Many customers of a dry cleaner can only come before or after opening hours. The shop needs a self-service kiosk set into its glazing: an automated cabinet with a gantry gripper that fetches finished orders from the garment conveyor. From the street a customer identifies himself, pays, gets a receipt, and takes an order on its hanger or drops a bag of laundry. Dropped bags must not pile up and block the next one. Staff serve the kiosk from the shop side, and the owner wants video of both hatches.

The maker is a small sheet-metal and machining firm. Its press brake takes 2.5 m, and the volume pays for no dies or moulds.

| Item | Target or limit |
|---|---|
| Volume | 20 a year |
| Order | 5 kg; bag 390 wide, 100 thick, 1,320 long |
| Conveyor (given) | rail 80 mm square, parallel to the glazing, centre 1,140 mm behind the customer's face and 1,678 above the floor; hook offered at 1,120 and 1,555; bag ends about 80 above the floor |
| Conveyor to customer's bay | 4 s at most |
| Laundry bag | 300 x 200 mm packed, 10 kg |
| Force to open either hatch | 30 N at most |
| Width and height over all | 1,100 and 2,300 mm at most |
| Floor depth behind the customer's face | 850 mm at most |
| Mass | 220 kg at most |
| Supplies in the shop | 230 V, 10 A; air at 6 bar, G1/4 |
| Safety | no way in for a whole body (ISO 13857); no drive runs while a hatch is open; no order drops when air or power fails |
| Works cost | €15,000 at most |

## Design

**What the conveyor and the street dictate**

The hook is taken 1,120 mm behind the customer's face, but the cabinet may stand only 850 mm deep on the floor. The gantry must therefore overhang. The order weighs 50 N. With the carriage and hand, about 10 kg moves.

**Placing bay and chute**

1. *Side by side.* The order hangs almost to the floor, so no chute fits beneath it. A 300 mm bay stands beside a 550 mm module with screen, printer and chute. That makes 850 mm, or 980 over the feet.
2. *Order edge-on.* The 100 mm thick order passes a doorway of 160 x 1,570 mm with 30 mm on each side, and 16 mm where the lock's bolt stands out behind it. A wider doorway would be easier to use, but from 180 mm a slot counts as a way in for the whole body.
3. *Two-millimetre panels.* The large panels total about 5 m². Another millimetre would add 5 x 7.85 = 39 kg to an estimated 200 kg and pass the limit by 19 kg. Of the steel sheet and plate, only the roof with its pads, the bay floor, feet, lugs and the door's lock bracket are 6 mm or more.

**Reaching under the rail**

4. *Inclined lift.* An upright hand above the hook would run into the rail. The lift therefore leans 30° and reaches down and rearward, and the fingers pass about 24 mm in front of the rail's lower edge at pick-up, and only 9 mm once lifted. Its 80 mm stroke raises the order 69 mm and brings it 40 mm forward. The hook's crown then passes only 5 mm from the rail's edge, to be tried with the shop's hangers. Unlifted, the bag would clear the safety mat by only 4 mm.
5. *Rodless transfer.* The remaining travel is 740 mm. A rod cylinder would be at least 2 x 740 = 1,480 mm long when extended, more than the whole distance from hook to street. An electric belt axis would fit, but needs a motor, drive and brake. The shop has air, so the cost aim decides for a 25 mm rodless cylinder, 1,072 mm long.
6. *Rail and beam.* The cylinder's yoke floats 0.5 mm in the carriage, so that a size 15 ball rail alone guides. The order hangs 165 mm behind the middle of the two blocks: 50 x 0.165 = 8 N m, or 79 N on blocks 105 mm apart. A 75 x 30 mm 6061 beam carries the axis under the roof. The order, 507 mm behind the rear screws, bends the overhang by 50 x 507³ / (3 x 69,000 x 168,750) = 0.2 mm.

| Axis | Available | Needed |
|---|---|---|
| Transfer | 295 N (25 mm bore, 6 bar) | 16 N to bring 10 kg to 0.4 m/s in 50 mm, plus friction |
| Lift | 362 N on the rod side (32 mm bore, 16 mm rod) | 6.7 kg x 9.81 x cos 30° = 57 N |
| Grip, without air | 150 N spring | 50 x cos 30° = 43 N |
| Flap | 468 N (63 mm bore, 1.5 bar) | 49 N for a 10 kg bag at friction 0.5 |

7. *Stops.* A shock absorber ends each transfer stroke. It takes ½ x 10 x 0.4² + 295 x 0.008 = 3.2 J.

**Holding a wire hook without squeezing it**

8. *Enclose the hook.* Flat pads would hold a 2.3 mm wire by friction alone. Two 5 mm stainless fingers, a fork and a tongue, pass through the hook and overlap. A bought angular gripper swings each by 12°.
9. *Loss of air.* The gripper's spring keeps the fingers shut, check valves hold the lift, and a closed-centre valve holds the carriage.
10. *Handover.* The customer lifts the hanger off the shut fingers. Opening them for him would mean a live drive beside an open door.

**A chute that bags pass and arms don't**

11. *Bucket door.* A plain flap would open straight into the throat. This door is a bucket whose tray rises against a hooded baffle when it opens. The bag drops when the door shuts.
12. *Clear way.* The door swings 55°. The mouth is narrowest at the lock keeper's nose, about 230 mm, and 337 mm wide between the pin heads.
13. *Leaning customer.* I assume 250 N on the open door. Legs on the baffle's sides run down the panel to the pivot lugs and are meant to carry it there; their bending and welds have still to be worked out.
14. *Clearing the floor.* The shut tray ends 504 mm above the floor, so a few bags would block it. An aluminium flap, 450 mm wide, pushes them 175 mm rearward on a guided cylinder. The cylinder thrusts against a sill bracket on a separately anchored floor sheet, so the kiosk can still be levelled on its feet.

**Interlocks, leads and air**

15. Fail-secure locks report locked only with keeper in and bolt shot. These contacts, a coded door switch, a safety mat and two stop buttons act on a safety relay. It drops the valves, the air supply and the conveyor's enable.
16. The control cabinet hangs on the bay wall, on the shop side. Four tubes and a sensor lead run through a duct and a closed cable chain to the carriage. The transfer's own tubes and switch leads go overhead to the beam; most others run down the wall and through grommets.
17. Bought: cylinders, gripper, ball rail, chain, valves, locks, door closer and damper, panel PC, printer, card reader, cameras, recorder and switchgear.

**Making it without dies**

- Panels: DC01, laser-cut, folded and powder-coated. Welded groups are coated after welding. The longest panel is just under 2 m, within the brake.
- Roof, bay floor, feet and lugs: S235 plate, laser-cut; threads tapped in jigs.
- Console plate and fingers: stainless 304, laser-cut.
- Carriage, gusset, incline plate, gripper adapter, stop blocks and flap ribs: milled 6061. The beam is sawn bar.
- Door window: routed polycarbonate. Chute pins: turned stainless.
- Clinched nuts and studs give threads in thin sheet.

**Order of assembly**

1. Weld the panel groups, press in nuts and studs, and coat.
2. Screw rear feet and walls to the bay floor; add roof and header.
3. Hang lock, bucket and damper in the front panel, then bolt it on with the side feet.
4. Slide in the floor sheet with its flap; fit chute housing, side and rear panels.
5. Fit screen and printer, then the cabinet, wired on the bench.
6. Build axis, lift and hand on the bench; bolt the beam under the roof and fit the chain.
7. Hang the customer door, fit closer and straps, test for leaks and prove every interlock.

**Service**

Two cam locks free the side panel. A thumb on a sprung stop frees the printer for a new roll. Slots at the lift set the pick-up point by 8 mm either way, but from about 7 mm up the lifted hook would touch the rail's edge, so they must be shortened at the top.

**Check against the brief**

| Target | Verdict |
|---|---|
| 20 a year | met; no piece made here needs a die or mould |
| Order of 5 kg, 390 x 100 x 1,320 mm | met; lift has six times the force needed, the spring over three times; 16 mm to spare at the lock's bolt |
| Conveyor position | met; hook seat at 1,122 and 1,555 mm |
| 4 s | 80/150 + 740/400 + 0.2 = 2.6 s; to be timed. At half these speeds it would take 5 s |
| Laundry bag | 337 x 230 mm clear for size, 468 N to push it. That bags don't pile up isn't shown: the flap's 175 mm stroke is less than a bag's 200 mm side and must be lengthened; to be tested with soft bags |
| 30 N at the hatches | customer door 60 x 85/254 = 20 N; chute door estimated at 24 N, to be tested |
| Width, height | met: 980 mm, about 1,030 with the customer door open, and 2,068 mm |
| Floor depth | met by the kiosk alone: 768 mm; missed with the fence it needs, which takes shop floor beyond 850 mm; the owner has still to be asked for it |
| Mass | estimated at 200 kg without the fence, which leaves 20 kg for it; to be weighed |
| Supplies | met: 24 V supply of 240 W, air by G1/4 |
| Video of both hatches | missed at the chute: its camera feeds the recorder but looks rearward, away from the hatch, and must be moved to face it. A bay camera feeds the panel PC; views and storage to be tested |
| Body access | met for the doorway: 160 mm; met at the chute, whose 350 x 310 mm opening is barred by tray and baffle while its door is down; missed at the bay's rear mouth, which is open and well over 180 mm wide |
| No drive with a hatch open; nothing drops | designed in; to be proved on each kiosk |
| Cost | not costed, which must be done before release; air drives, bought units and die-free sheet work serve it |

**Staff can still walk into gantry and flap**

- The bay's rear mouth has no barrier, so staff rely on the stop button there.
- The flap pushes far harder than one bag needs, toward the staff side.

Before any kiosk is released, a fence whose gate acts on the safety relay must be added round the gantry's overhang, the bay's rear mouth and the flap's outlet, with room inside for a night's bags. The model doesn't have this fence yet. How orders pass it on the conveyor without leaving a way in for a person has still to be worked out.

Weak spots:

- The transfer has end switches but no encoder, so it knows only its two ends.
- The hook is handed over at about 1,625 mm, which is high for a seated customer. This stays open until the owner says how such customers are to be served.

design.py (build123d, millimetres) builds the pieces and their assembly, and ends with product, the parts list, where each made piece names the folder of its shop programs. Its other words: bodies: what moves as one, the first standing still; joins: how the copies of a body hold; joints: a tree, each at 0 in the pose drawn; stops: copies that meet at the end of a range; loops: pins that close a linkage; followers: pushed along until they touch; springs: their two ends; cables: drawn only; order: each copy with the way it comes from, and how far; show: about six seconds of the product at work; stands: false if it is held, hung or bolted down; mounted: what a wall, door or bench holds; along: threaded on before the wire is fixed; slings: cloth or cord fast to two bodies; yearly: how many are made in a year; spec: the ratings, loads, sizes and flows of such a product; drives: what moves each axis; tools: tool points with their payload. Part 1 of 4:

FILE: design.py
"""Self-service dry-cleaning kiosk with a pneumatic gantry gripper.

x runs along the shop front, y toward the customer, z up. The bay's inner wall is x = 0, the customer's face y = 0.
Panels are built on that datum; the pieces of axis, lift, hand, flap, locks, struts and screen on the datum of their unit.
"""

import math
from collections import namedtuple
from functools import cache

from build123d import *


X, Y, Z = Vector(1, 0, 0), Vector(0, 1, 0), Vector(0, 0, 1)
CUT = Mode.SUBTRACT

# Stock
SHEET, THIN, PLATE, FOAM = 2, 1.5, 6, 3
BEND = 2 * SHEET  # outside radius of a fold; the inside radius is one thickness
RETURN = 30  # depth of flanges
PLATE_BEND_R = 9
LEAD_IN = 0.5  # chamfer at the mouth of bores, seats and sockets

# Bay
BAY_X, REAR_Y = -300, -700
FLOOR_Z, WALL_H = 60, 1990
WALL_Z0 = FLOOR_Z + PLATE
WALL_Z1 = WALL_Z0 + WALL_H
FAR_X, FAR_REAR_Y, FAR_LIP, NEAR_LIP = BAY_X + SHEET, -664, 14, 18
WALL_FRONT_Y, SCREW_LINE = -35, 18
FAR_NOTCH_Y, FAR_NOTCH_Z = -105, 1975
DECK_Y = (-712, -31)
DECK_LUGS = ((-304, -666), (-304, -108))
DECK_HOLE, FLOOR_LUG, DECK_LUG_R = (-28, -696), (-2, -702), 10
PAD_W, PAD_L, PAD_YS, PAD_PITCH = 170, 80, (-615, -228), 48
HEADER_LAP_Y = -73
SIDE_FOOT = (30, 145, 65)  # width, height, toe
REAR_FOOT = (40, 75, 56)
REAR_FOOT_X, FAR_FOOT_Y = -98, -450
LUG_T, LUG_H, LUG_BOLT_Z = 10, 36, 42
GROMMET_D, GROMMET_BORE = 40, 30
REAR_PORT, FRONT_PORT, LOW_PORT = (-405, 1025), (-250, 1040), (-200, 150)  # y, z of cable ports in the inner wall
BAY_STOP_AT, SILENCER_AT = (-645, 900), (-130, 150)  # y, z on the inner wall
MAT = ((-260, -40), (-410, -20), (WALL_Z0, WALL_Z0 + 8))

# Front panel and chute housing
MODULE_W, FRONT_H = 550, 1730
MID_X = MODULE_W / 2
SHELF_Z, HOUSING_Z = 1120, 540
REAR_OPENING = ((108, 498), (621, 1011))
SHELF_HOLES, SHELF_HOLE_D = ((37, -660), (37, -114)), 56
SHELF_PORT = (340, -34)
SLOPE_Y, SLOPE_Z, SLOPE_LEAN = -509, 567, 18
LOCK_Y, LOCK_ZS, LOCK_D, LOCK_FLATS = -50, (674, 1000), 19, 16
KICK_STILE, KICK_RAIL = 43, 67
PRINTER = ((360, 505), (-254, -58), (SHELF_Z, SHELF_Z + 148))
STOP_HOLE = ((420, 474), (-278, -250))
CATCH_X, CATCH_ROOT_Y, CATCH_H, CATCH_T = (423, 453), -125, 15, 0.8  # the sprung stop behind the printer; its leaf under the shelf
TICKET_X, TICKET_Z = (388, 478), (1208, 1222)
CONSOLE_X, CONSOLE_Z = (22, 528), (1135, 1708)
CLIP_X, CLIP_Z, CLIP_W, CLIP_H, CLIP_Y = 238, 1570, 68, 34, -47
READER_AT, SPEAKER_AT, READER_D = (490, 1030), (52, 1030), 42
BAY_CAMERA_AT = (-62, 1276)  # y, z

# Touchscreen, on a datum in the middle of its glass
SCREEN_LEAN = 10
SCREEN = Pos(293, -46, 1406) * Rot(-SCREEN_LEAN, 0, 0)
SCREEN_W, SCREEN_H, SCREEN_T = 348, 275, 30
VIEW_W, VIEW_H, HOOD_W, HOOD_H, HOOD_D = 304, 228, SCREEN_W, 270, 72  # 15 inch display in its hood
COMPUTER_W, COMPUTER_Z, COMPUTER_T = 284, (-75, 119), 32
CLAMP_H, CLAMP_WINDOW, CLAMP_PITCH = 110, (304, 58), 36
EAR_Y, GASKET_W = (-32, 25), 6

# Customer door
DOORWAY = ((-230, -70), (110, 1680))  # a slot of 160: from 180 on, ISO 13857 counts it as a way in for the whole body
DOOR_X, DOOR_Z, DOOR_Y, DOOR_LIP = (BAY_X, -15), (64, 1726), (2, 28), 15
SEAL_W = 6
STRAP_X, STRAP_ZS, STRAP_W, STRAP_T, STRAP_TAIL = -104, (170, 1700), 20, 1.5, 30
JAMB_TAIL = 20
JAMB_STRAP_X = DOORWAY[0][0] - JAMB_TAIL  # the lower strap is fast to the jamb, so that its slack hangs clear of the door's bottom rim
EYELET, STRAP_WASHER = (5.3, 8, STRAP_T), (5.3, 15, 1.2)  # large washer, ISO 7093
WINDOW = ((-205, -115), (300, 1580))
PANE_T, PANE_LAP, TAPE_W, TAPE_T, PANE_HOLE = 4, 32, 8, 1, 11
PANE_SPACER = (5.3, 8, PANE_T + TAPE_T)
HINGE_AT, HINGE_Z, DOOR_SWING = (BAY_X - 4, 1), (160, 1680), 100
HINGE_SCREW_ZS, LEAF_Y, LEAF_SLOT = (220, 690, 1150, 1620), 14, 9
HINGE_DATUM_Z = HINGE_SCREW_ZS[2]  # the stud next to the lock sets the door's height; the others lie in slots
DOOR_LOCK_Z, HANDLE_X, HANDLE_PITCH = SHELF_Z - 18, -50, 96
DOOR_SWITCH_AT, TAG = (-50, 1350), (4.3, 22, 6)
LOCK_BRACKET_Y, LOCK_BRACKET_H = -145, 110
CLOSER_EYE, CLOSER_Z = (-220, 14), 1668

# Locks of both doors, on a datum where the keeper's face meets the lock's seat; y toward the customer, z toward the lock
CASE_W, CASE_D, CASE_Z, CASE_FLANGE, CASE_PITCH = 70, 40, (7, 43), 3, 90
BOLT_W, BOLT_Y, BOLT_Z, BOLT_STROKE, RELEASE_Z = 20, (-24, -12), (-7, 28), 10, 20
KEEPER_W, KEEPER_T, KEEPER_NOSE, KEEPER_GAP, KEEPER_RIB = 40, 4, -34, 5, 10

# The closer of the customer door and the damper of the chute door
CLOSER_PULL = 60  # newtons: at most 20 at the handle
STRUT_L, STRUT_D, STRUT_BORE, STRUT_ROD, STRUT_TUBE = 260, 15, 12, 6, (24, 220)
SHOULDER_D, SHOULDER_L, STRUT_LUG_REACH, STRUT_LUG_R = 8, 12, 12, 9

# Chute door
CHUTE_X, CHUTE_Z = (100, 450), (710, 1020)
CHUTE_PIVOT, CHUTE_SWING = (-18, 730), 55
BUCKET_Z, TRAY_L, TRAY_FALL, CHEEK_R = (716, 1016), 330, 40, 280
BAFFLE_LAP, BAFFLE_BEND, BAFFLE_GAP, BAFFLE_SIDE_R = 25, 40, 3, 230
BAFFLE_LEG, BAFFLE_LEG_R, PIVOT_LUG_H = 20, 10, 36
DAMPER_R, DAMPER_ANGLE = 130, 205  # the damper's eye on the cheek, about the pivot
BUSH_D, BUSH_OD, BUSH_L, BUSH_FLANGE = 10, 12, 6, 1
PIN_D, END_PLAY = BUSH_D - 0.05, 0.5
CHEEK_X = CHUTE_X[0] + BUSH_FLANGE + END_PLAY
BUCKET_W = MODULE_W - 2 * (CHEEK_X + SHEET)
CLIP_GROOVE_D, CLIP_GROOVE_W = 8, 1.1  # DIN 6799
PIN_HEAD, PIN_END, PIN_LEAD = (15, 3), 4, 0.8

# Lower flap, which pushes the bags out from under the chute, on a datum at its lower rear edge
FLAP_LEAN, FLAP_STROKE = 10, 175
FLAP = Pos(MID_X, -327, 12) * Rot(-FLAP_LEAN, 0, 0)
FLAP_W, FLAP_H, FLAP_T = 450, 435, 8
RIB_X, RIB_T, RIB_SCREW_ZS, RIB_TAP = 50, 16, (80, 122), 19
RIB_Z, RIB_YS = (14, 145), (60, 36)  # its length, and its depth at each end
RAM_SIDE, RAM_Y, RAM_Z, RAM_FOOT_H = 2 * RIB_X - RIB_T, (-265, -52), 54, 44
RAM_BORE, RAM_ROD, RAM_BAR, RAM_COVER, RAM_GUIDE_D, RAM_GUIDE_AT = 63, 20, 1.5, 13, 12, 30
RAM_PLATE_Y, RAM_GUIDE_END = (-281, -269), -40
RAM_TUBE, RAM_PORT_DEPTH, G_EIGHTH = 6, 8, (9.728, 0.907)  # G1/8 to ISO 228
BEARER_T, BEARER_Y, BEARER_FOOT, BEARER_H = 4, (-255, -195), 40, 48
FLOOR_SHEET_Y = (-640, -RETURN)
SILL_W, SILL_H, SILL_T, SILL_Y, SILL_PITCH = 286, 70, 3, (-79, -35), 244

# Transfer axis, on a datum at the top of the barrel's rear end
AXIS_X, AXIS_Y, BARREL_L, TRANSFER_STROKE = BAY_X / 2, -1070, 1000, 740
BEAM_W, BEAM_H = 75, 30
BEAM_TAPS, BEAM_WAY_D = (24, 18), 8
AXIS = Pos(AXIS_X, AXIS_Y, WALL_Z1 - BEAM_H)
BARREL_W, BARREL_H, CAP_L = 72, 55, 36
BARREL_BORE, BORE_AT, LEDGE_X, LEDGE_H, BARREL_SLOT = 25, (16, -27), -4, 28, 4
RAIL_X, RAIL_SIZE, RAIL_PITCH, GUIDE_H, GUIDE_PITCH, GUIDE_YS = -26, 15, 60, 28, 26, (60, 165)  # size 15 ball rail
CARRIAGE_W, CARRIAGE_Y, CARRIAGE_T, TONGUE_Y, TONGUE_X = 94, (64, 196), 18, 28, 12
CARRIAGE_TOP = -LEDGE_H - GUIDE_H
CARRIAGE_LOW = CARRIAGE_TOP - CARRIAGE_T
CARRIAGE_MID = sum(CARRIAGE_Y) / 2
CHEEK_T, CHEEK_H = 9, 19
YOKE_W, YOKE_L, YOKE_T, YOKE_FLOAT, YOKE_PLAY = 14, 60, 8, 0.5, 0.2
GROOVE_ZS, GROOVE_W, GROOVE_DEPTH, SLOT_SWITCH_L = (-13, -30), 5, 4, 26
STOP_L, SHOCK_AT, SHOCK_STROKE = 24, (28, -65), 8
CHAIN_X, CHAIN_W, CHAIN_H, CHAIN_R = -235, 54, 20, 75
CHAIN_TOP, CHAIN_BEND_Y, CHAIN_FIXED_Y, CHAIN_MOVING_Y = WALL_Z1 - 2, -1032, -555, -1005
CHAIN_LOW = CHAIN_TOP - 2 * CHAIN_R
TRAY_Y, TRAY_GAP = (-655, -255), 3
BRACKET_Y, TIE_ARM_X, TIE_EDGE_X, TIE_Y, TIE_LIP = (79, 111), -72, -58, (190, 282), 20  # the chain bracket and its arm
TIE_HOLE, TIE_INSET, TIE_PITCH = 4, 6, 8

# Lift, on a datum in the middle of the guide block's foot
INCLINE, LIFT_STROKE = 30, 80  # the hook is taken at the end of the stroke
LIFT = Pos(AXIS_X, -956, 1813) * Rot(-INCLINE, 0, 0)
BLOCK_W, BLOCK_T, BLOCK_L = 112, 40, 110
LIFT_BORE, ROD_D, ROD_PITCH, GUIDE_ROD_L, ROD_PLAY = 32, 16, 78, 150, 0.06
PISTON_Z, PISTON_L, BUMPER, ROD_STUD = 10, 10, (24, 4), 10
PORT_X, SWITCH_X, PORT_D, PORT_TAP, BLOCK_TAP = -15.5, 15, 4.2, 6, 14
INCLINE_W, INCLINE_L, INCLINE_T, INCLINE_GROOVE = 106, 136, 12, 2
INCLINE_Y = -BLOCK_T / 2 - INCLINE_T
RELIEF_H, RELIEF_DEPTH = 6, 3  # the end plate rises into it when the lift is set high in its slots
GUSSET_T, GUSSET_BAR, GUSSET_REAR_Y = 16, 12, -1038
GUSSET_GRIP, GUSSET_TAP, DOWEL_SEAT, DOWEL_PRESS, DOWEL_SLIP = 11, 17, 9, 4.98, 5.02
END_W, END_D, END_T = 110, 44, 12
END_TOP = -LIFT_STROKE - 4

# Hand, on a datum under the end plate
HAND = LIFT * Pos(0, 0, END_TOP - END_T)
ADAPTER_W, ADAPTER_T = 92, 14
GRIPPER_W, GRIPPER_T, GRIPPER_L, BOSS_D = 52, 26, 59, 38
HEAD_W, HEAD_T, HEAD_L, JAW_T = 84, 38, 30, 18
JAW_X, JAW_Z, JAW_FACE = 24, -73, 30
GRIP_BORE, GRIP_STROKE, GRIP_CHAMBER, GRIP_PISTON = 32, 5, (-54, -24), (-38, -28)
GRIP_SPRING = 150  # newtons: over three times the pull of the rated load
GRIP_COIL_D, GRIP_WIRE = 30, 2.5  # the spring's outside and its wire
GRIP_PIN_Z = JAW_Z + GRIP_STROKE / 2
FINGER_T, FINGER_ROOT, FINGER_KNEE, FINGER_TIP, FINGER_LAP = 5, -90, -189, -215, 14
FINGER_Y, FORK_W, TONGUE_W, TONGUE_PLAY = -15, 26, 9, 1
FINGER_W = JAW_T - 1  # at the root, which swings into the slot of the gripper's head
JAW_END, FINGER_DOWEL_SLIPS = -122, (3.02, 3.15)  # the upper hole takes up the error of pitch

# The order in the hand, and the conveyor's rail
WIRE_D, HOOK_R, NECK, SHOULDER = 2.3, 28, (15, -68), (203, 105)
HOOK = Pos((HAND * Pos(0, FINGER_Y, FINGER_TIP + FINGER_T - math.sqrt((HOOK_R - WIRE_D / 2) ** 2 - (FORK_W / 2) ** 2))).position)
HOOK_SEAT = (HAND * Pos(0, FINGER_Y, FINGER_TIP + FINGER_T)).position
GARMENT_T, GARMENT_Y, GARMENT_Z = 100, (-185, 205), (-1457, -138)
CONVEYOR_L, CONVEYOR_SIDE, CONVEYOR = 980, 80, Pos(AXIS_X, -1140, 1678)

# Control cabinet and duct; all that is inside them
BOX_D, BOX_Y, BOX_Z, LID_D, LID_GAP = 147, (-596, -210), (1514, 1999), 26, 0.5
DUCT_D, DUCT_Y, DUCT_H = 58, (-630, -143), 61
BACK_X, BACK_Y, BACK_Z = 10, (-585, -262), (1572, 1965)  # the mounting plate's face
DIN_ZS, DIN_Y, DIN_W, DIN_H = (1630, 1790), (-578, -268), 35, 7.5  # EN 60715 rail
LOW_SLOT, TOP_SLOT = ((-572, -385), (1533, 1559)), (-476, -304)
FIELD_YS, FIELD_Z = [LOW_SLOT[0][0] + 12 + 11 * k for k in range(16)], sum(LOW_SLOT[1]) / 2  # leads to the kiosk, and the frame's earth
VALVE_Y, VALVE_Z, VALVE_PORT_Y, VALVE_PITCH, LINE_X, LINE_Z = (-434, -298), (1880, 1940), -420, 12, 40, 2039
DUCT_SLOT = ((TOP_SLOT[0] - 2, TOP_SLOT[1] + 2), (LINE_Z - 9, LINE_Z + 9))
BOARD_W, BOARD_H, BOARD_R, BOARD_INSET, BOARD_T, STANDOFF_H = 110, 70, 2, 5, 1.6, 6
BOARD_TERMINAL_Y, BOARD_SUPPLY_X, BOARD_INPUT_X, BOARD_OUTPUT_XS = 28, -38, 9, (-18, -2, 14, 30)
BOARD = Location(Plane((BACK_X + STANDOFF_H, -520, 1920), x_dir=Y, z_dir=X))
PANEL_X, PANEL_D, PANEL_KEY = 65, 22, (3.2, 13)  # IEC 60947-5-1 hole, with the width and reach of its keyway
SOCKET_Z, INLET_Z, ISOLATOR_Z, STOP_Z, RESET_Z, ALERT_Z = 1552, 1595, 1643, 1695, 1745, 1880
FAN_AT, FAN_SIDE, FAN_PITCH, AERIAL_AT = (80, -310), 80, 71.5, (110, -511)
EARTH_Y, LOCK_WASHER, RING_TAG = -236, (5.3, 10, 0.6), (5.3, 10, 0.8)
EARTH_BAR_W, EARTH_BAR_H, EARTH_BAR_FOOT, EARTH_WAYS = 10, 8, 3, (15, 25, 35, 45)

# Metric threads: pitch, clearance hole, counterbore, clinch nut's hole
PITCH = {3: 0.5, 4: 0.7, 5: 0.8, 6: 1, 8: 1.25, 10: 1.5}
CLEAR = {3: 3.4, 4: 4.5, 5: 5.5, 6: 6.6, 8: 9}
COUNTERBORE = {4: 8, 5: 10, 6: 11}
WASHER = {5: (5.3, 10, 1), 6: (6.4, 12, 1.6), 8: (8.4, 16, 1.6)}  # ISO 7089
CLINCH_HOLE = {4: 5.4, 5: 6.4, 6: 8.7}
CLINCH_BODY = {4: (7.9, 2), 5: (8.7, 2), 6: (11, 4)}


# ---------------------------------------------------------------- datums and fastenings


def about(middle, size):
    return (middle - size / 2, middle + size / 2)


def inset(limits, by):
    return (limits[0] + by, limits[1] - by)


def facing(way, points, x_dir=None):
    """Places at the points, their z along way."""
    return [Location(Plane(tuple(p), x_dir=x_dir, z_dir=way)) for p in points]


def spot(frame, *point):
    """A point of a unit's datum, on the cabinet's."""
    return (frame * Pos(*point)).position


def swung(point, centre, degrees):
    """A point of a plane turned about a centre."""
    return tuple(Vector(*centre) + (Vector(*point) - Vector(*centre)).rotate(Axis.Z, degrees))[:2]


def heading(frame, way):
    return spot(frame, *way) - frame.position


class Fixing(namedtuple("Fixing", "kind d length places frame", defaults=(Location(),))):
    """Like fasteners. Each place lies under the head, its z pointing out of the work."""

    @property
    def name(self):
        return f"{self.kind} M{self.d}" + (f"x{self.length}" if self.length else "")

    def on(self, frame=None):
        """The places on another datum."""
        return self.places if frame is None else [frame.inverse() * self.frame * p for p in self.places]

    def clinch(self, grip):
        """The clinch nuts that these screws reach through grip."""
        return Fixing("CLINCH", self.d, 0, [p * Pos(0, 0, -grip) * Rot(180, 0, 0) for p in self.places], self.frame)

    def nuts(self, grip):
        """The nuts on these studs."""
        return Fixing("ISO4032", self.d, 0, [p * Pos(0, 0, grip) for p in self.places], self.frame)

    def washers(self, grip=None, kind="ISO7089"):
        """The washers under these heads, or on these studs."""
        return Fixing(kind, self.d, 0, [p * Pos(0, 0, grip or -WASHER[self.d][2]) for p in self.places], self.frame)

    def threads(self, start, depth, frame=None):
        """The tapped holes of a bought unit that these screws go into."""
        return [thread(self.d, PITCH[self.d], spot(p, 0, 0, -start), spot(p, 0, 0, -start - depth)) for p in self.on(frame)]


def thread(d, pitch, start, end, male=False):
    return {"male": male, "d": d, "pitch": pitch, "from": list(start), "to": list(end)}


CAP, BUTTON, SUNK, STUD = "ISO4762", "ISO7380", "ISO10642", "STUD"
HERE = Location()
SLOPE = Pos(0, SLOPE_Y, SLOPE_Z) * Rot(-SLOPE_LEAN, 0, 0)

DECK_POINTS = [(-SCREW_LINE, -82 - 147 * k) for k in range(4)] + [(FAR_X + SCREW_LINE, -151 - 157 * k) for k in range(4)]
ROOF_SCREWS = Fixing(BUTTON, 6, 8, facing(-Z, [(x, y, WALL_Z1 - SHEET) for x, y in DECK_POINTS]))
FLOOR_SCREWS = Fixing(BUTTON, 6, 8, facing(Z, [(x, y, WALL_Z0 + SHEET) for x, y in (*DECK_POINTS, (FAR_X + SCREW_LINE, -50))]))
NEAR_HEADER_SCREWS = Fixing(BUTTON, 6, 8, facing(X, [(SHEET, -55, z) for z in (1770, 1990)]))
FAR_HEADER_SCREWS = Fixing(BUTTON, 6, 8, facing(-X, [(FAR_X, -55, z) for z in (1770, 1930)]))
FOOT_GRIP = PLATE + WASHER[6][2]
RIGHT_FOOT_SCREWS = Fixing(BUTTON, 6, 16, facing(X, [(MODULE_W + FOOT_GRIP, -RETURN / 2, z) for z in (90, 120)]))
LEFT_FOOT_SCREWS = Fixing(BUTTON, 6, 16, facing(-X, [(BAY_X - FOOT_GRIP, -RETURN / 2, z) for z in (90, 120)]))
SIDE_FEET = [Pos(MODULE_W, -RETURN / 2), Pos(BAY_X, -RETURN / 2) * Rot(0, 0, 180)]
REAR_FEET = [Pos(REAR_FOOT_X, DECK_Y[0]) * Rot(0, 0, -90), Pos(BAY_X, FAR_FOOT_Y) * Rot(0, 0, 180)]
LUG_SCREWS = Fixing(BUTTON, 8, 16, [foot * facing(X, [(FOOT_GRIP, 0, LUG_BOLT_Z)])[0] for foot in REAR_FEET])
WALL_STUDS = Fixing(STUD, 5, 12, facing(-Y, [(-SCREW_LINE, 0, z) for z in (200, 700, 1200, 1680)]))
SHELF_STUDS = Fixing(STUD, 5, 12, facing(-Y, [(x, 0, SHELF_Z - 16) for x in (50, MODULE_W - 50)]))
CONSOLE_STUDS = Fixing(STUD, 4, 10, facing(-Y, [(x, THIN, z) for x in (48, 502) for z in (1158, 1397, 1636)] + [(x, THIN, 1685) for x in (95, 246, 455)]))
READER_STUDS = Fixing(STUD, 4, 10, facing(-Y, [(READER_AT[0], 0, READER_AT[1] + z) for z in (-50, 50)]))
SPEAKER_STUDS = Fixing(STUD, 4, 10, facing(-Y, [(SPEAKER_AT[0], 0, SPEAKER_AT[1] + z) for z in (-44, 44)]))
SHELF_SCREWS = Fixing(BUTTON, 6, 8, facing(-X, [(-SHEET, y, SHELF_Z - 18) for y in (-600, -380, -180)]))
SLOPE_SCREWS = Fixing(BUTTON, 6, 8, facing(-X, [(-SHEET, y, SLOPE_Z - 16) for y in (-660, -545)]))
REAR_SCREWS = Fixing(BUTTON, 5, 8, facing(-Y, [(x, REAR_Y, z) for x in (26, 504) for z in (551, 1100)]))
SIDE_LIP_Z = inset((HOUSING_Z, SHELF_Z), 40)
SIDE_PINS = Fixing(STUD, 5, 10, facing(Y, [(MODULE_W - 15, REAR_Y, z) for z in inset(SIDE_LIP_Z, 20)]))
CATCH_STUDS = Fixing(STUD, 4, 10, facing(-Z, [(sum(CATCH_X) / 2, CATCH_ROOT_Y - y, SHELF_Z) for y in (10, 30)]))
LOCKS = facing(X, [(MODULE_W, LOCK_Y, z) for z in LOCK_ZS], Y)
CAM_SCREWS = Fixing(BUTTON, 5, 8, [lock * Pos(0, 0, -10) * Rot(180, 0, 0) for lock in LOCKS])

CLAMP_SCREWS = Fixing(BUTTON, 4, 10, [p for s in (-1, 1) for p in facing(s * X, [(s * (SCREEN_W / 2 + 2 * SHEET), -24, z) for z in (-CLAMP_PITCH, CLAMP_PITCH)])], SCREEN)
CAMERAS = [Pos(CLIP_X, CLIP_Y + SHEET, CLIP_Z), Pos(-21, -620, 1050) * Rot(0, 0, 180), Pos(19, -120, 985) * Rot(0, 0, 180)]
CLIP_SCREWS = Fixing(BUTTON, 3, 8, facing(-Y, [(CLIP_X + x, CLIP_Y, CLIP_Z) for x in (-10, 10)]))
CONVEYOR_CAMERA_SCREWS, CHUTE_CAMERA_SCREWS = (Fixing(BUTTON, 3, 8, facing(s * X, [(s * 21, y, 0) for y in (6, 20)]), at) for s, at in zip((-1, 1), CAMERAS[1:]))
LIGHT_Y, LIGHT_Z, BEAM_SENSOR_AT = -80, (580, 900), (-300, 800)
LIGHT_SCREWS = Fixing(BUTTON, 4, 8, facing(X, [(0, LIGHT_Y, z) for z in inset(LIGHT_Z, 20)]))
SENSOR_SCREWS = Fixing(BUTTON, 3, 8, facing(X, [(0, BEAM_SENSOR_AT[0], z) for z in about(BEAM_SENSOR_AT[1], 24)]))
AIR_Y, AIR_Z = (-570, -470), (995, 1040)
AIR_INLET, INLET_DEPTH, G_QUARTER = facing(-Y, [(25, AIR_Y[0], sum(AIR_Z) / 2)])[0], 14, (13.157, 1.337)  # G1/4 to ISO 228, for the compressor's hose
AIR_SCREWS = Fixing(BUTTON, 5, 10, facing(-X, [(-SHEET, y, sum(AIR_Z) / 2) for y in inset(AIR_Y, 20)]))
RECORDER = ((200, 400), (-42, 0), (400, 530))  # on the slope
RECORDER_SCREWS = Fixing(BUTTON, 4, 8, facing(Y, [(x, SHEET, 420) for x in inset(RECORDER[0], 30)]), SLOPE)

DOOR_INSIDE = DOOR_Y[1] - SHEET
DOOR_GRIP = Location(Plane((HANDLE_X, DOOR_INSIDE, DOOR_LOCK_Z), x_dir=Z, z_dir=-X))
CHUTE_GRIP = Pos(MID_X, -SHEET, BUCKET_Z[1] - 30)
DOOR_HANDLE_SCREWS, CHUTE_HANDLE_SCREWS = (Fixing(BUTTON, 5, 12, facing(-Y, [(x, 0, 0) for x in about(0, HANDLE_PITCH)]), at) for at in (DOOR_GRIP, CHUTE_GRIP))
DOOR_LOCK = Location(Plane((DOORWAY[0][1] - CASE_Z[0], -BEND - PLATE, DOOR_LOCK_Z), x_dir=-Z, z_dir=X))
CHUTE_LOCK = Pos(MID_X, -SHEET, CHUTE_Z[1] - KEEPER_GAP)
CASE_HOLES = facing(-Y, [(x, -CASE_FLANGE, sum(CASE_Z) / 2) for x in about(0, CASE_PITCH)])
DOOR_LOCK_SCREWS = Fixing(BUTTON, 5, 8, CASE_HOLES, DOOR_LOCK)
CHUTE_LOCK_STUDS = Fixing(STUD, 5, 12, [CHUTE_LOCK * p * Pos(0, 0, -CASE_FLANGE - SHEET) for p in CASE_HOLES])
LOCK_BRACKET_SCREWS = Fixing(BUTTON, 6, 16, facing(-X, [(-SHEET - PLATE, y, DOOR_LOCK_Z) for y in (-70, LOCK_BRACKET_Y + 15)]))
DOOR_SWITCH = facing(Y, [(DOOR_SWITCH_AT[0], 0, DOOR_SWITCH_AT[1])], X)[0]
TAG_STUDS = Fixing(STUD, 4, 12, facing(-Y, [(DOOR_SWITCH_AT[0], DOOR_Y[1], DOOR_SWITCH_AT[1])]))
PANE_STUDS = Fixing(STUD, 5, 15, facing(-Y, [(x, DOOR_Y[1], WINDOW[1][0] + 15 + 250 * k) for x in inset(WINDOW[0], -PANE_LAP / 2) for k in range(6)]))
POST_SCREWS = Fixing(BUTTON, 5, 10, facing(-X, [(BAY_X - SHEET, -17, z) for z in HINGE_SCREW_ZS]))
LEAF_STUDS = Fixing(STUD, 5, 12, facing(X, [(BAY_X - SHEET, LEAF_Y, z) for z in HINGE_SCREW_ZS]))  # their nuts lie inside the shut door
PANEL_STRAP_STUDS = Fixing(STUD, 5, 12, facing(Y, [(x, -SHEET, z) for x, z in zip((JAMB_STRAP_X, STRAP_X), STRAP_ZS)]))
DOOR_STRAP_STUDS = Fixing(STUD, 5, 12, facing(-Y, [(STRAP_X, DOOR_Y[1], z) for z in STRAP_ZS]))
CHUTE_BUSHES = [p for x, s in zip(CHUTE_X, (1, -1)) for p in facing(s * X, [(x, *CHUTE_PIVOT)], Z)]

# Closer and damper: x from the eye on the frame to the eye on the door, z out of the seats of their shoulder screws
CLOSER_X, DAMPER_Y = -SHEET - STRUT_LUG_REACH, -SHEET - STRUT_LUG_REACH
CLOSER_FOOT = (CLOSER_X, CLOSER_EYE[1] - math.sqrt(STRUT_L**2 - (CLOSER_EYE[0] - CLOSER_X) ** 2))
CLOSER = Location(Plane((*CLOSER_FOOT, CLOSER_Z), x_dir=Vector(*CLOSER_EYE) - Vector(*CLOSER_FOOT), z_dir=-Z))
DAMPER_EYE = swung((CHUTE_PIVOT[0] + DAMPER_R, CHUTE_PIVOT[1]), CHUTE_PIVOT, DAMPER_ANGLE)
DAMPER_FOOT = (DAMPER_Y, DAMPER_EYE[1] - math.sqrt(STRUT_L**2 - (DAMPER_EYE[0] - DAMPER_Y) ** 2))
DAMPER = Location(Plane((CHEEK_X - CLINCH_BODY[6][1], *DAMPER_FOOT), x_dir=Vector(0, *DAMPER_EYE) - Vector(0, *DAMPER_FOOT), z_dir=-X))
STRUT_PINS = [strut * Pos(x, 0) for strut in (CLOSER, DAMPER) for x in (0, STRUT_L)]
CHEEK_NUTS = Fixing("CLINCH", 6, 0, facing(-X, [(CHEEK_X, *DAMPER_EYE)]))

RIB_SCREWS = Fixing(BUTTON, 8, 25, facing(-Y, [(x, -2, z) for x in (-RIB_X, RIB_X) for z in RIB_SCREW_ZS]), FLAP)
PUSH_SCREWS = Fixing(CAP, 6, 25, [p for s in (-1, 1) for p in facing(s * X, [(MID_X + s * (RAM_SIDE / 2 + RIB_T), sum(RAM_PLATE_Y) / 2, z) for z in about(RAM_Z, 48)])])
BEARERS = [Pos(MID_X + s * RAM_SIDE / 2, sum(BEARER_Y) / 2) * Rot(0, 0, 90 - 90 * s) for s in (-1, 1)]
BEARER_STUDS = Fixing(STUD, 6, 15, [bearer * Pos(BEARER_FOOT - 13, y) for bearer in BEARERS for y in (-18, 18)])
BEARER_SCREWS = Fixing(BUTTON, 6, 12, [bearer * p for bearer in BEARERS for p in facing(X, [(BEARER_T, y, BEARER_H - 13) for y in (-18, 18)])])
SILL_STUDS = Fixing(STUD, 6, 15, facing(Z, [(x, -62, 0) for x in about(MID_X, SILL_PITCH)]))
SILL_SCREWS = Fixing(BUTTON, 6, 12, facing(Y, [(x, SILL_Y[1], RAM_Z - 14) for x in about(MID_X, 36)]))

BEAM_SCREWS = Fixing(SUNK, 8, 30, facing(Z, [(x, y, WALL_Z1 + 2 * PLATE) for y in PAD_YS for x in about(AXIS_X, PAD_PITCH)]))
BARREL_SCREWS = Fixing(CAP, 6, 30, facing(-Z, [(-11, 50 + 130 * k, -18) for k in range(8)]), AXIS)
RAIL_SCREWS = Fixing(CAP, 4, 20, facing(-Z, [(RAIL_X, 20 + RAIL_PITCH * k, -LEDGE_H - 10) for k in range(17)]), AXIS)
GUIDE_SCREWS = Fixing(CAP, 4, 16, facing(-Z, [(x, y, CARRIAGE_TOP - 11) for g in GUIDE_YS for y in about(g, GUIDE_PITCH) for x in about(RAIL_X, GUIDE_PITCH)]), AXIS)
GUSSET_SCREWS = Fixing(CAP, 6, 25, facing(Z, [(0, y, CARRIAGE_LOW + GUSSET_GRIP) for y in (60, 122)]), AXIS)
GUSSET_DOWELS = Fixing("ISO2338", 5, 16, facing(Z, [(0, y, CARRIAGE_LOW - 8) for y in (44, 104)]), AXIS)
STOP_YS = (0, BARREL_L - STOP_L)
STOP_SCREWS = Fixing(CAP, 5, 30, facing(-Z, [(3, y0 + y, CARRIAGE_LOW) for y0 in STOP_YS for y in about(STOP_L / 2, 11)]), AXIS)
SHOCKS = [AXIS * p for y, s in ((CARRIAGE_Y[0], 1), (CARRIAGE_Y[1] + TRANSFER_STROKE, -1)) for p in facing(s * Y, [(SHOCK_AT[0], y, SHOCK_AT[1])], X)]
BRACKET_SCREWS = Fixing(BUTTON, 5, 12, facing(-Z, [(-36, y, CARRIAGE_LOW - SHEET) for y in (87, 103)]), AXIS)
FIXED_END_SCREWS = Fixing(BUTTON, 4, 10, facing(-Z, [(x, y, WALL_Z1 - 4) for x in about(CHAIN_X, 24) for y in (-545, -527)]))
MOVING_END_SCREWS = Fixing(BUTTON, 4, 8, facing(-Z, [(x, -975, CHAIN_LOW + CHAIN_H - 3) for x in about(CHAIN_X, 24)]))
TRAY_SCREWS = Fixing(BUTTON, 5, 8, facing(-X, [(FAR_X, y, CHAIN_LOW + 18) for y in inset(TRAY_Y, 50)]))

INCLINE_SCREWS = Fixing(SUNK, 6, 20, facing(Y, [(0, -BLOCK_T / 2, z) for z in (42, 112)]), LIFT)
BLOCK_SCREWS = Fixing(CAP, 6, 16, facing(-Y, [(x, INCLINE_Y + 7, z) for x in (-21, 21) for z in (20, 66)]), LIFT)
ADAPTER_SCREWS = Fixing(CAP, 5, 16, facing(-Z, [(x, y, -7) for x in (-34, 34) for y in (-14, 14)]), HAND)
GRIPPER_SCREWS = Fixing(CAP, 4, 16, facing(-Y, [(x, -END_D / 2 + 4.5, -ADAPTER_T / 2) for x in (-17, 17)]), HAND)
JAWS = [HAND, HAND * Rot(0, 0, 180)]
TONGUE_SCREWS, FORK_SCREWS = (Fixing(BUTTON, 4, 12, facing(X, [(JAW_FACE + FINGER_T, 0, z) for z in inset((JAW_END, FINGER_ROOT), 11)]), at) for at in JAWS)
TONGUE_DOWELS, FORK_DOWELS = (Fixing("ISO2338", 3, 10, facing(X, [(JAW_FACE + FINGER_T - 10, 0, z) for z in inset((JAW_END, FINGER_ROOT), 4)]), at) for at in JAWS)

# Cylinder switches and air fittings: z out of the face that carries them, x the way that their lead leaves
SWITCH_REACH = 9  # from a switch's screw to where it senses
RAM_TOP, RAM_PISTON_Y = RAM_Z + RAM_SIDE / 2, (RAM_Y[0] + RAM_COVER + FLAP_STROKE, RAM_Y[1] - RAM_COVER)
SWITCHES = [
    *(LIFT * facing(Y, [(SWITCH_X, BLOCK_T / 2, PISTON_Z + PISTON_L / 2 + stroke - s * SWITCH_REACH)], s * Z)[0] for stroke, s in ((0, 1), (LIFT_STROKE, -1))),
    HAND * facing(-X, [(-GRIPPER_W / 2, 0, -22)], -Z)[0],
    *(facing(Z, [(MID_X, sum(RAM_PISTON_Y) / 2 - stroke - s * SWITCH_REACH, RAM_TOP)], s * Y)[0] for stroke, s in ((FLAP_STROKE, 1), (0, -1))),
]
# The transfer's switches lie in the groove beside the bore, level with the magnet in the piston's middle at each end of its stroke
SLOT_SWITCHES = [AXIS * facing(X, [(BARREL_W / 2 - GROOVE_DEPTH, CARRIAGE_MID + stroke, GROOVE_ZS[1])], s * Y)[0] for stroke, s in ((0, 1), (TRANSFER_STROKE, -1))]
SWITCH_SCREWS = Fixing(BUTTON, 3, 10, [p * Pos(0, 0, 6) for p in SWITCHES])
ELBOWS = [
    *(AXIS * p for p in facing(X, [(BARREL_W / 2, BARREL_L + CAP_L / 2, z) for z in (-21, -36)], -Y)),
    *(HAND * p for p in facing(Y, [(-20, GRIPPER_T / 2, -32), (20, GRIPPER_T / 2, -51)], -Z)),
]
RAM_ELBOWS = facing(Z, [(MID_X - 18, y, RAM_TOP) for y in inset(RAM_Y, 10)], -X)
CHECK_VALVES = [LIFT * p for p in facing(Y, [(PORT_X, BLOCK_T / 2, z) for z in inset((0, BLOCK_L), PISTON_Z - BUMPER[1] / 2)], -X)]
HUB = AXIS * facing(-Z, [(RAIL_X, 113, CARRIAGE_LOW)], Y)[0]

BOX_SCREWS = Fixing(BUTTON, 6, 8, facing(-X, [(-SHEET, y, z) for y in inset(BOX_Y, 26) for z in (1595, 1960)]))
LID_SCREWS = Fixing(BUTTON, 4, 8, facing(X, [(BOX_D + THIN, y, z) for y in inset(BOX_Y, 16) for z in inset(BOX_Z, 16)]))
DUCT_SCREWS = Fixing(BUTTON, 4, 8, facing(-Z, [(30, y, BOX_Z[1] - THIN) for y in (-540, -245)]))
BACK_SCREWS = Fixing(BUTTON, 4, 8, facing(X, [(BACK_X, y, z) for y in inset(BACK_Y, 10) for z in (1700, 1860)]))
BACK_STANDOFFS = Fixing("STANDOFF", 4, BACK_X - SHEET, [p * Pos(0, 0, -BACK_X) for p in BACK_SCREWS.places])
DIN_SCREWS = Fixing(BUTTON, 4, 6, facing(X, [(BACK_X + 1, y, z) for y in inset(DIN_Y, 12) for z in DIN_ZS]))
VALVE_SCREWS = Fixing(CAP, 4, 12, facing(X, [(BACK_X + 8, y, sum(VALVE_Z) / 2) for y in inset(VALVE_Y, -6)]))
BOARD_SCREWS = Fixing(BUTTON, 3, 8, facing(Z, [(x, y, BOARD_T) for x in about(0, BOARD_W - 2 * BOARD_INSET) for y in about(0, BOARD_H - 2 * BOARD_INSET)]), BOARD)
BOARD_STANDOFFS = Fixing("STANDOFF", 3, STANDOFF_H + SHEET, [p * Pos(0, 0, -BOARD_T - STANDOFF_H - SHEET) for p in BOARD_SCREWS.places], BOARD)
FAN_SCREWS = Fixing(BUTTON, 4, 8, facing(-Z, [(x, y, BOX_Z[0]) for x in about(FAN_AT[0], FAN_PITCH) for y in about(FAN_AT[1], FAN_PITCH)]))
ALERT_SCREWS = Fixing(BUTTON, 4, 8, facing(-Y, [(PANEL_X, BOX_Y[1] - THIN, z) for z in about(ALERT_Z, 56)]))
# Earth studs in the cabinet's floor, its lid and the bay wall, each with the sheet that it stands in; the coat is masked round them
EARTH_STUDS = Fixing(STUD, 5, 20, facing(Z, [(PANEL_X, EARTH_Y, BOX_Z[0])]) + facing(-X, [(BOX_D + THIN, -245, 1600), (0, -335, FIELD_Z)]))
EARTH_SEATS = EARTH_STUDS._replace(places=[p * Pos(0, 0, t) for p, t in zip(EARTH_STUDS.places, (THIN, THIN, SHEET))])
PANEL_PLACES = facing(Y, [(PANEL_X, BOX_Y[1], z) for z in (STOP_Z, ISOLATOR_Z, INLET_Z, SOCKET_Z, RESET_Z)], X)
BAY_STOP = facing(-X, [(-SHEET, *BAY_STOP_AT)], Y)[0]
BAY_CAMERA, SILENCER = facing(X, [(0, *BAY_CAMERA_AT), (0, *SILENCER_AT)])
# Switchgear on the rails: rail, y of its middle, width, height, depth
DIN_UNITS = {
    "Terminal strip": (0, -478, 180, 52, 48),
    "Power supply": (0, -348, 60, 124, 110),
    "Circuit breaker": (0, -292, 36, 86, 70),
    "Controller": (1, -483, 170, 100, 75),
    "Safety relay": (1, -372, 45, 100, 112),
    "Router": (1, -330, 32, 90, 80),
}
# Sockets of the leads that are plugged in, z out of the unit
JACK_W, JACK_T, JACK_DEPTH, JACK_KEY, JACK_GRIP, CONNECTOR_L = 5, 8, 6, 1.5, 0.04, 12
SOCKETS = {
    "Touchscreen": [SCREEN * p for p in (*facing(-Z, [(10 + 10 * k, -SCREEN_T / 2, -SCREEN_H / 2) for k in range(5)], X),
                                         *facing(-X, [(-SCREEN_W / 2, -SCREEN_T / 2, -84)], Z))],
    "Paper guide": facing(-X, [(PRINTER[0][0] + 8, -45, SHELF_Z + z) for z in (55, 80)], Z),
    "Card reader": facing(-Y, [(READER_AT[0], -READER_D, READER_AT[1] + 20)], X),
    "Recorder": [SLOPE * p for p in facing(-X, [(RECORDER[0][0], sum(RECORDER[1]) / 2, RECORDER[2][1] - 14 * k) for k in range(1, 6)], Z)],
}


# ---------------------------------------------------------------- features


def block(x, y, z, mode=Mode.ADD):
    """A block between three pairs of limits."""
    with Locations((min(x), min(y), min(z))):
        Box(*(max(v) - min(v) for v in (x, y, z)), align=Align.MIN, mode=mode)


def rounds(places, d, z0, z1, mode=Mode.ADD):
    """A cylinder from z0 to z1 along the z of each place."""
    with Locations(*(p * Pos(0, 0, (z0 + z1) / 2) for p in places)):
        Cylinder(d / 2, abs(z1 - z0), mode=mode)


def drilled(places, d, depth):
    """Blind holes down the z of each place, with the drill's point."""
    rounds(places, d, -depth, 0, CUT)
    with Locations(*(p * Pos(0, 0, -depth) * Rot(180, 0, 0) for p in places)):
        Cone(d / 2, 0, 0.3 * d, align=(Align.CENTER, Align.CENTER, Align.MIN), mode=CUT)


def lead_in(places, d):
    """A chamfer at the mouth of bores that run down the z of each place."""
    with Locations(*(p * Pos(0, 0, -LEAD_IN) for p in places)):
        Cone(d / 2, d / 2 + LEAD_IN, LEAD_IN, align=(Align.CENTER, Align.CENTER, Align.MIN), mode=CUT)


def lead_in_socket(part, z, a, b):
    """The same round the mouth of a socket at that height, between the limits a and b."""
    mouth = part.edges().filter_by_position(Axis.Z, *about(z, 0.01)).filter_by_position(Axis.X, *inset(a, -0.01)).filter_by_position(Axis.Y, *inset(b, -0.01))
    chamfer(mouth, LEAD_IN)


def holes(fixing, d, depth, start=0, frame=None):
    """Holes from start to depth under the heads."""
    rounds(fixing.on(frame), d, -start, -depth, CUT)


def clearance(*fixings, depth=8, frame=None):
    for fixing in fixings:
        holes(fixing, CLEAR[fixing.d], depth, frame=frame)


def stud_holes(*fixings, clear=False, frame=None):
    """Holes that studs are pressed into, or pass."""
    for fixing in fixings:
        rounds(fixing.on(frame), CLEAR[fixing.d] if clear else fixing.d, 0, 10, CUT)


def panel_holes(places, t):
    """For 22 mm devices, with the keyway."""
    rounds(places, PANEL_D + 0.4, -t, 0, CUT)
    with Locations(*places):
        block(about(0, PANEL_KEY[0]), (0, PANEL_KEY[1]), (-t, 0), CUT)


def clinch_holes(*fixings):
    for fixing in fixings:
        holes(fixing, CLINCH_HOLE[fixing.d], 12)


def counterbored(fixing, depth, above, frame=None):
    clearance(fixing, depth=depth, frame=frame)
    rounds(fixing.on(frame), COUNTERBORE[fixing.d], 0, above, CUT)


def countersunk(fixing, depth, frame=None):
    """For ISO 10642: 90 degrees, 2.24 d across."""
    with Locations(*fixing.on(frame)):
        CounterSinkHole(CLEAR[fixing.d] / 2, 1.12 * fixing.d, depth, 90)


def across(axis, limits):
    """The sketch plane at one end of a span, so that extruding runs through it. Its coordinates are (y, z), (x, z) or (x, y)."""
    return {"x": Plane.YZ.offset(min(limits)), "y": Plane.XZ.offset(-max(limits)), "z": Plane.XY.offset(min(limits))}[axis]


def prism(axis, limits, points, radius=0, mode=Mode.ADD):
    """A polygon, its corners rounded, extruded through a span."""
    plane = across(axis, limits)
    with BuildSketch(plane) as outline:
        Polygon(*points, align=None)
        if radius:
            fillet(outline.vertices(), radius)
    extrude(outline.sketch, max(limits) - min(limits), dir=plane.z_dir, mode=mode)


def window(axis, limits, a, b, radius=2, mode=CUT):
    """A rounded rectangle through a span."""
    prism(axis, limits, [(a[0], b[0]), (a[1], b[0]), (a[1], b[1]), (a[0], b[1])], radius, mode)


def slots(axis, limits, centres, length, width, angle=0):
    with BuildSketch(across(axis, limits)) as outline:
        with Locations(*centres):
            SlotOverall(length, width, rotation=angle)
    extrude(outline.sketch, max(limits) - min(limits), mode=CUT)


def fold(axis, limits, points, t=SHEET, r=None):
    """Bent sheet through a span. The points run along one face, with the metal on their left; r is the inside radius."""
    r, face = r or t, [Vector(*p) for p in points]
    ways = [(b - a).normalized() for a, b in zip(face, face[1:])]
    left = [Z.cross(w) for w in ways]
    back = [p + (a + b) * (t / (1 + a.dot(b))) for p, a, b in zip(face, left[:1] + left, left + left[-1:])]
    plane = across(axis, limits)
    with BuildSketch(plane) as section:
        Polygon(*face, *back[::-1], align=None)
        for k in range(1, len(face) - 1):
            inner, outer = (back[k], face[k]) if ways[k - 1].cross(ways[k]).Z > 0 else (face[k], back[k])
            for corner, radius in ((inner, r), (outer, r + t)):
                fillet(section.vertices().sort_by_distance(corner)[0], radius)
    extrude(section.sketch, max(limits) - min(limits), dir=plane.z_dir)


def pan(axis, base, rim, a, b, t=SHEET, lip=0, side_lip=0):
    """A tray whose four sides rise from base to rim along x or y and close at the corners. a and b: its outside, b being z."""
    rising = rim > base
    ends = [(rim, b[1] - lip), (rim, b[1]), (base, b[1]), (base, b[0]), (rim, b[0]), (rim, b[0] + lip)][0 if lip else 1:6 if lip else 5]
    sides = [(rim, a[1] - side_lip), (rim, a[1]), (base, a[1]), (base, a[0]), (rim, a[0])][0 if side_lip else 1:]
    bend = 2 * t if rising else -2 * t
    if axis == "x":
        fold("y", inset(a, 2 * t), ends if rising else ends[::-1], t)
        fold("z", inset(b, 2 * t), sides if rising else sides[::-1], t)
    else:
        fold("x", inset(a, 2 * t), ends if rising else ends[::-1], t)
        fold("z", inset(b, 2 * t), [p[::-1] for p in (sides[::-1] if rising else sides)], t)
    for side, end in (((a[0], a[0] + t), rim), ((a[1] - t, a[1]), rim - bend if side_lip else rim)):
        block(*(((base + bend, end), side) if axis == "x" else (side, (base + bend, end))), b)


def turned(profile, mode=Mode.ADD):
    """A half section (radius, z) revolved about z."""
    with BuildSketch(Plane.XZ) as section:
        Polygon(*profile, align=None)
    revolve(section.sketch, Axis.Z, mode=mode)


# ---------------------------------------------------------------- bay


def deck_outline(z, *lugs):
    """The outline that roof and floor share, with its lugs and its hole at the rear corner."""
    with BuildSketch(Plane.XY.offset(z)) as outline:
        with Locations((BAY_X, DECK_Y[0])):
            Rectangle(-BAY_X, DECK_Y[1] - DECK_Y[0], align=Align.MIN)
        fillet(outline.vertices().group_by(Axis.Y)[0], 12)
        fillet(outline.vertices().group_by(Axis.Y)[-1], 3)
        with Locations(*DECK_LUGS, *lugs):
            Circle(DECK_LUG_R)
        with Locations(DECK_HOLE):
            Circle(10, mode=CUT)
    return outline.sketch


def make_bay_floor():
    with BuildPart() as floor:
        extrude(deck_outline(FLOOR_Z, FLOOR_LUG), PLATE)
        holes(FLOOR_SCREWS, 6, SHEET + PLATE)
    return floor.part


def make_roof():
    through = (WALL_Z1, WALL_Z1 + PLATE)
    with BuildPart() as roof:
        extrude(deck_outline(WALL_Z1), PLATE)
        slots("z", through, [(-250, -113)], 42, 30)
        slots("z", through, [(-277, -72)], 25, 8)
        rounds([Pos(-162, -390)], 12, *through, CUT)
        rounds([Pos(-250, -58)], 8, *through, CUT)
        clearance(BEAM_SCREWS, depth=2 * PLATE)
        holes(ROOF_SCREWS, 6, SHEET + PLATE)
        holes(FIXED_END_SCREWS, 4, 4 + PLATE)
    return roof.part


def make_roof_pad():
    with BuildPart() as pad:
        window("z", (-PLATE, 0), about(0, PAD_W), about(0, PAD_L), 6, Mode.ADD)
        with GridLocations(PAD_PITCH, 0, 2, 1):
            CounterSinkHole(CLEAR[8] / 2, 1.12 * 8, PLATE, 90)
    return pad.part


def first(fixing, count=4):
    return fixing._replace(places=fixing.places[:count])


def last(fixing, count=4):
    return fixing._replace(places=fixing.places[-count:])

def make_inner_wall():
    web = (-SHEET, 0)
    with BuildPart() as wall:
        fold("y", (REAR_Y + 20, WALL_FRONT_Y), [(-RETURN, WALL_Z0), (0, WALL_Z0), (0, WALL_Z1), (-RETURN, WALL_Z1)])
        fold("z", inset((WALL_Z0, WALL_Z1), BEND), [(-NEAR_LIP, REAR_Y), (0, REAR_Y), (0, REAR_Y + 20)])
        fold("z", (WALL_Z0 + BEND, FRONT_H - 6), [(0, WALL_FRONT_Y), (0, -SHEET), (-RETURN, -SHEET)])
        window("x", web, (-150, -75), (2020, 2044))
        window("x", web, *DUCT_SLOT, 8)
        window("x", web, *LOW_SLOT, 8)
        rounds(facing(X, [(0, *at) for at in (REAR_PORT, FRONT_PORT, LOW_PORT)]), GROMMET_D, -SHEET, 0, CUT)
        rounds([BAY_CAMERA, SILENCER], 12.5, -SHEET, 0, CUT)
        panel_holes([BAY_STOP], SHEET)
        clearance(first(ROOF_SCREWS), first(FLOOR_SCREWS), SHELF_SCREWS, SLOPE_SCREWS, BOX_SCREWS, AIR_SCREWS, LIGHT_SCREWS, SENSOR_SCREWS)
        clearance(LOCK_BRACKET_SCREWS, CONVEYOR_CAMERA_SCREWS, CHUTE_CAMERA_SCREWS, frame=HERE)
        stud_holes(WALL_STUDS, clear=True)
        rounds(EARTH_STUDS.places[2:], EARTH_STUDS.d, 0, SHEET, CUT)
        clinch_holes(NEAR_HEADER_SCREWS)
    return wall.part


def make_outer_wall():
    web, inner = (FAR_X, FAR_X + SHEET), FAR_X + SHEET
    with BuildPart() as wall:
        fold("y", (FAR_REAR_Y + 8, FAR_NOTCH_Y), [(FAR_X + RETURN, WALL_Z1), (FAR_X, WALL_Z1), (FAR_X, FAR_NOTCH_Z)])
        fold("y", (FAR_REAR_Y + 8, WALL_FRONT_Y), [(FAR_X, FAR_NOTCH_Z), (FAR_X, WALL_Z0), (FAR_X + RETURN, WALL_Z0)])
        fold("z", inset((WALL_Z0, WALL_Z1), BEND), [(FAR_X - FAR_LIP, FAR_REAR_Y), (inner, FAR_REAR_Y), (inner, FAR_REAR_Y + 8)])
        block(web, (WALL_FRONT_Y, -BEND - 1), (WALL_Z0 + BEND, FRONT_H - 6))
        clearance(last(ROOF_SCREWS), last(FLOOR_SCREWS, 5), FAR_HEADER_SCREWS, TRAY_SCREWS)
        clinch_holes(LEFT_FOOT_SCREWS, POST_SCREWS)
    return wall.part


def make_header():
    face, far = -RETURN, FAR_X + SHEET
    with BuildPart() as header:
        fold("z", (FRONT_H + 1, WALL_Z1 - 1), [(SHEET, HEADER_LAP_Y), (SHEET, face), (far + BEND, face)])
        fold("z", (FRONT_H + 1, FAR_NOTCH_Z - 10), [(far + 20, face), (far, face), (far, HEADER_LAP_Y)])
        clearance(NEAR_HEADER_SCREWS)
        clinch_holes(FAR_HEADER_SCREWS)
    return header.part


def foot(width, height, toe, bolt):
    """A slotted angle: the slot levels the kiosk, the toe takes an M10 floor anchor."""
    with BuildPart() as angle:
        fold("y", about(0, width), [(0, height), (0, 0), (toe, 0)], PLATE, PLATE_BEND_R)
        fillet([*angle.edges().filter_by(Axis.X).group_by(Axis.Z)[-1], *angle.edges().filter_by(Axis.Z).group_by(Axis.X)[-1]], 6)
        slots("x", (0, PLATE), [(0, (height + 23) / 2)], height - 41, CLEAR[bolt], 90)
        rounds([Pos(toe - 16, 0)], 11, 0, PLATE, CUT)
    return angle.part


def make_side_foot():
    return foot(*SIDE_FOOT, 6)


def make_rear_foot():
    return foot(*REAR_FOOT, 8)


def make_foot_lug():
    with BuildPart() as lug:
        block((-LUG_T, 0), about(0, REAR_FOOT[0]), (FLOOR_Z - LUG_H, FLOOR_Z))
        fillet(lug.edges().filter_by(Axis.X).group_by(Axis.Z)[0], 6)
        rounds(facing(X, [(0, 0, LUG_BOLT_Z)]), 8, -LUG_T, 0, CUT)
    return lug.part


# ---------------------------------------------------------------- front panel


def hood_opening(y0, y1, gap):
    """x and z limits of an upright opening that the leaning hood passes between y0 and y1."""
    lean = math.radians(SCREEN_LEAN)
    rise = HOOD_H / 2 / math.cos(lean) + gap
    middle = [SCREEN.position.Z - (y - SCREEN.position.Y) * math.tan(lean) for y in (y1, y0)]
    return about(SCREEN.position.X, HOOD_W + 2 * gap), (middle[0] - rise, middle[1] + rise)


def console_openings(sheet, gap):
    window("y", sheet, *hood_opening(-SHEET, sheet[1] + 4 * gap, gap), 1)
    window("y", sheet, inset(TICKET_X, -1), inset(TICKET_Z, -1))
    rounds(facing(Y, [(CLIP_X, 0, CLIP_Z)]), 16, *sheet, CUT)


def make_front_panel():
    sheet = (-SHEET, 0)
    with BuildPart() as panel:
        pan("y", 0, -RETURN, (BAY_X, MODULE_W), (0, FRONT_H))
        console_openings(sheet, 0.2)
        window("y", sheet, *DOORWAY, 10)
        window("y", sheet, CHUTE_X, CHUTE_Z)
        window("y", sheet, about(READER_AT[0], 42), about(READER_AT[1], 72))
        slots("y", sheet, [(SPEAKER_AT[0], SPEAKER_AT[1] + 8 * k) for k in range(-2, 3)], 40, 4)
        panel_holes([DOOR_SWITCH], SHEET)
        stud_holes(WALL_STUDS, SHELF_STUDS, READER_STUDS, SPEAKER_STUDS, PANEL_STRAP_STUDS, CHUTE_LOCK_STUDS)
        stud_holes(CONSOLE_STUDS, clear=True)
        clearance(LEFT_FOOT_SCREWS, POST_SCREWS, depth=10)
        clinch_holes(RIGHT_FOOT_SCREWS)
    return panel.part


def make_console_plate():
    with BuildPart() as plate:
        window("y", (0, THIN), CONSOLE_X, CONSOLE_Z, 12, Mode.ADD)
        console_openings((0, THIN), 3)
        stud_holes(CONSOLE_STUDS)
    return plate.part


def make_kick_frame():
    sheet, top = (-RETURN, -RETURN + SHEET), HOUSING_Z - 2
    with BuildPart() as frame:
        block((SHEET + BEND, MODULE_W - SHEET), sheet, (SHEET, top))
        fold("z", (SHEET + BEND, top), [(SHEET, -SHEET), (SHEET, -RETURN), (KICK_STILE, -RETURN)])  # a return welds the inner stile to the panel
        window("y", sheet, inset((0, MODULE_W), KICK_STILE), (KICK_RAIL, top + 10), 3)
    return frame.part


def make_screen_hood():
    with BuildPart() as hood:
        pan("y", SHEET, HOOD_D + SHEET, about(0, HOOD_W), about(0, HOOD_H))
        window("y", (SHEET, 2 * SHEET), about(0, VIEW_W), about(0, VIEW_H))
    return hood.part


def make_screen_ear():
    """Welded to each side of the hood; the screen is screwed between them, from the shop's side."""
    with BuildPart() as ear:
        window("x", (0, SHEET), EAR_Y, about(0, CLAMP_H), 3, Mode.ADD)
        holes(last(CLAMP_SCREWS, 2), CLEAR[4], 2 * SHEET, frame=SCREEN * Pos(HOOD_W / 2, 0))
    return ear.part


def make_screen_gasket():
    """As cut. The screen squeezes it by a third."""
    with BuildPart() as gasket:
        window("y", (0, FOAM), about(0, VIEW_W + 2 * GASKET_W), about(0, VIEW_H + 2 * GASKET_W), 4, Mode.ADD)
        window("y", (0, FOAM), about(0, VIEW_W), about(0, VIEW_H))
    return gasket.part


def make_screen_clamp():
    side, back = SCREEN_W / 2 + 2 * SHEET, -SCREEN_T - COMPUTER_T - SHEET
    with BuildPart() as clamp:
        fold("z", about(0, CLAMP_H), [(-side, -15), (-side, back), (side, back), (side, -15)])
        window("y", (back, back + SHEET), about(0, CLAMP_WINDOW[0]), about(0, CLAMP_WINDOW[1]))
        slots("x", (-side, side), [(-34, k * CLAMP_PITCH) for k in (-1, 0, 1)], 28, CLEAR[4])
    return clamp.part


def make_camera_clip():
    x0, x1 = about(CLIP_X, CLIP_W)
    with BuildPart() as clip:
        fold("z", about(CLIP_Z, CLIP_H), [(x0, -SHEET), (x0, CLIP_Y), (x1, CLIP_Y), (x1, -SHEET)])
        clearance(CLIP_SCREWS)
    return clip.part


def make_pivot_lug():
    """About the bush: z along the pivot, y away from the edge that it is welded by."""
    with BuildPart() as lug:
        block(about(0, PIVOT_LUG_H), (CHUTE_PIVOT[0] + SHEET, 14), (-PLATE, 0))
        fillet(lug.edges().filter_by(Axis.Z).group_by(Axis.Y)[-1], 10)
        rounds([HERE], BUSH_OD, -PLATE, 0, CUT)
        lead_in([HERE], BUSH_OD)
    return lug.part


# ---------------------------------------------------------------- chute

HOUSING_REAR, SIDE_LIP_X = REAR_Y + SHEET, MODULE_W - 24
TRAY_TIP = swung((-TRAY_L, BUCKET_Z[0]), (0, BUCKET_Z[0]), TRAY_FALL)


def make_chute_housing():
    shelf, low, side = (SHELF_Z - SHEET, SHELF_Z), SHELF_Z - RETURN - 2, MODULE_W - SHEET
    with BuildPart() as housing:
        fold("y", (HOUSING_REAR + BEND, -RETURN - 1), [(side, low), (side, SHELF_Z), (0, SHELF_Z), (0, low)])
        fold("x", (BEND, SIDE_LIP_X - 2), [(REAR_Y + 20, SHELF_Z), (HOUSING_REAR, SHELF_Z), (HOUSING_REAR, low)])
        fold("x", (BEND, side - BEND), [(-SHEET, low), (-SHEET, SHELF_Z), (-2 * RETURN, SHELF_Z)])
        rounds([Pos(*at) for at in SHELF_HOLES], SHELF_HOLE_D, *shelf, CUT)
        rounds([Pos(*SHELF_PORT)], GROMMET_D, *shelf, CUT)
        rounds([Pos(527, -172)], 5, *shelf, CUT)
        window("z", shelf, *STOP_HOLE, 1)
        clinch_holes(SHELF_SCREWS, LOCK_BRACKET_SCREWS, REAR_SCREWS)
        stud_holes(CATCH_STUDS)
        stud_holes(SHELF_STUDS, clear=True)
    return housing.part


def make_side_panel():
    """Hangs on two pins of the rear panel. Unlocked, it is drawn forward off them, and bares the reader, the chute's lock and the leads."""
    with BuildPart() as panel:
        fold("z", SIDE_LIP_Z, [(SIDE_LIP_X, HOUSING_REAR), (MODULE_W, HOUSING_REAR), (MODULE_W, REAR_Y + 20)])
        block((MODULE_W - SHEET, MODULE_W), (HOUSING_REAR + BEND, -RETURN - 1), (HOUSING_Z, SHELF_Z - 1))
        with BuildSketch(*map(Plane, LOCKS)):
            Circle(LOCK_D / 2 + 0.15)
            Rectangle(LOCK_FLATS + 0.3, 2 * LOCK_D, mode=Mode.INTERSECT)
        extrude(amount=-SHEET, mode=CUT)
        stud_holes(SIDE_PINS, clear=True)
    return panel.part
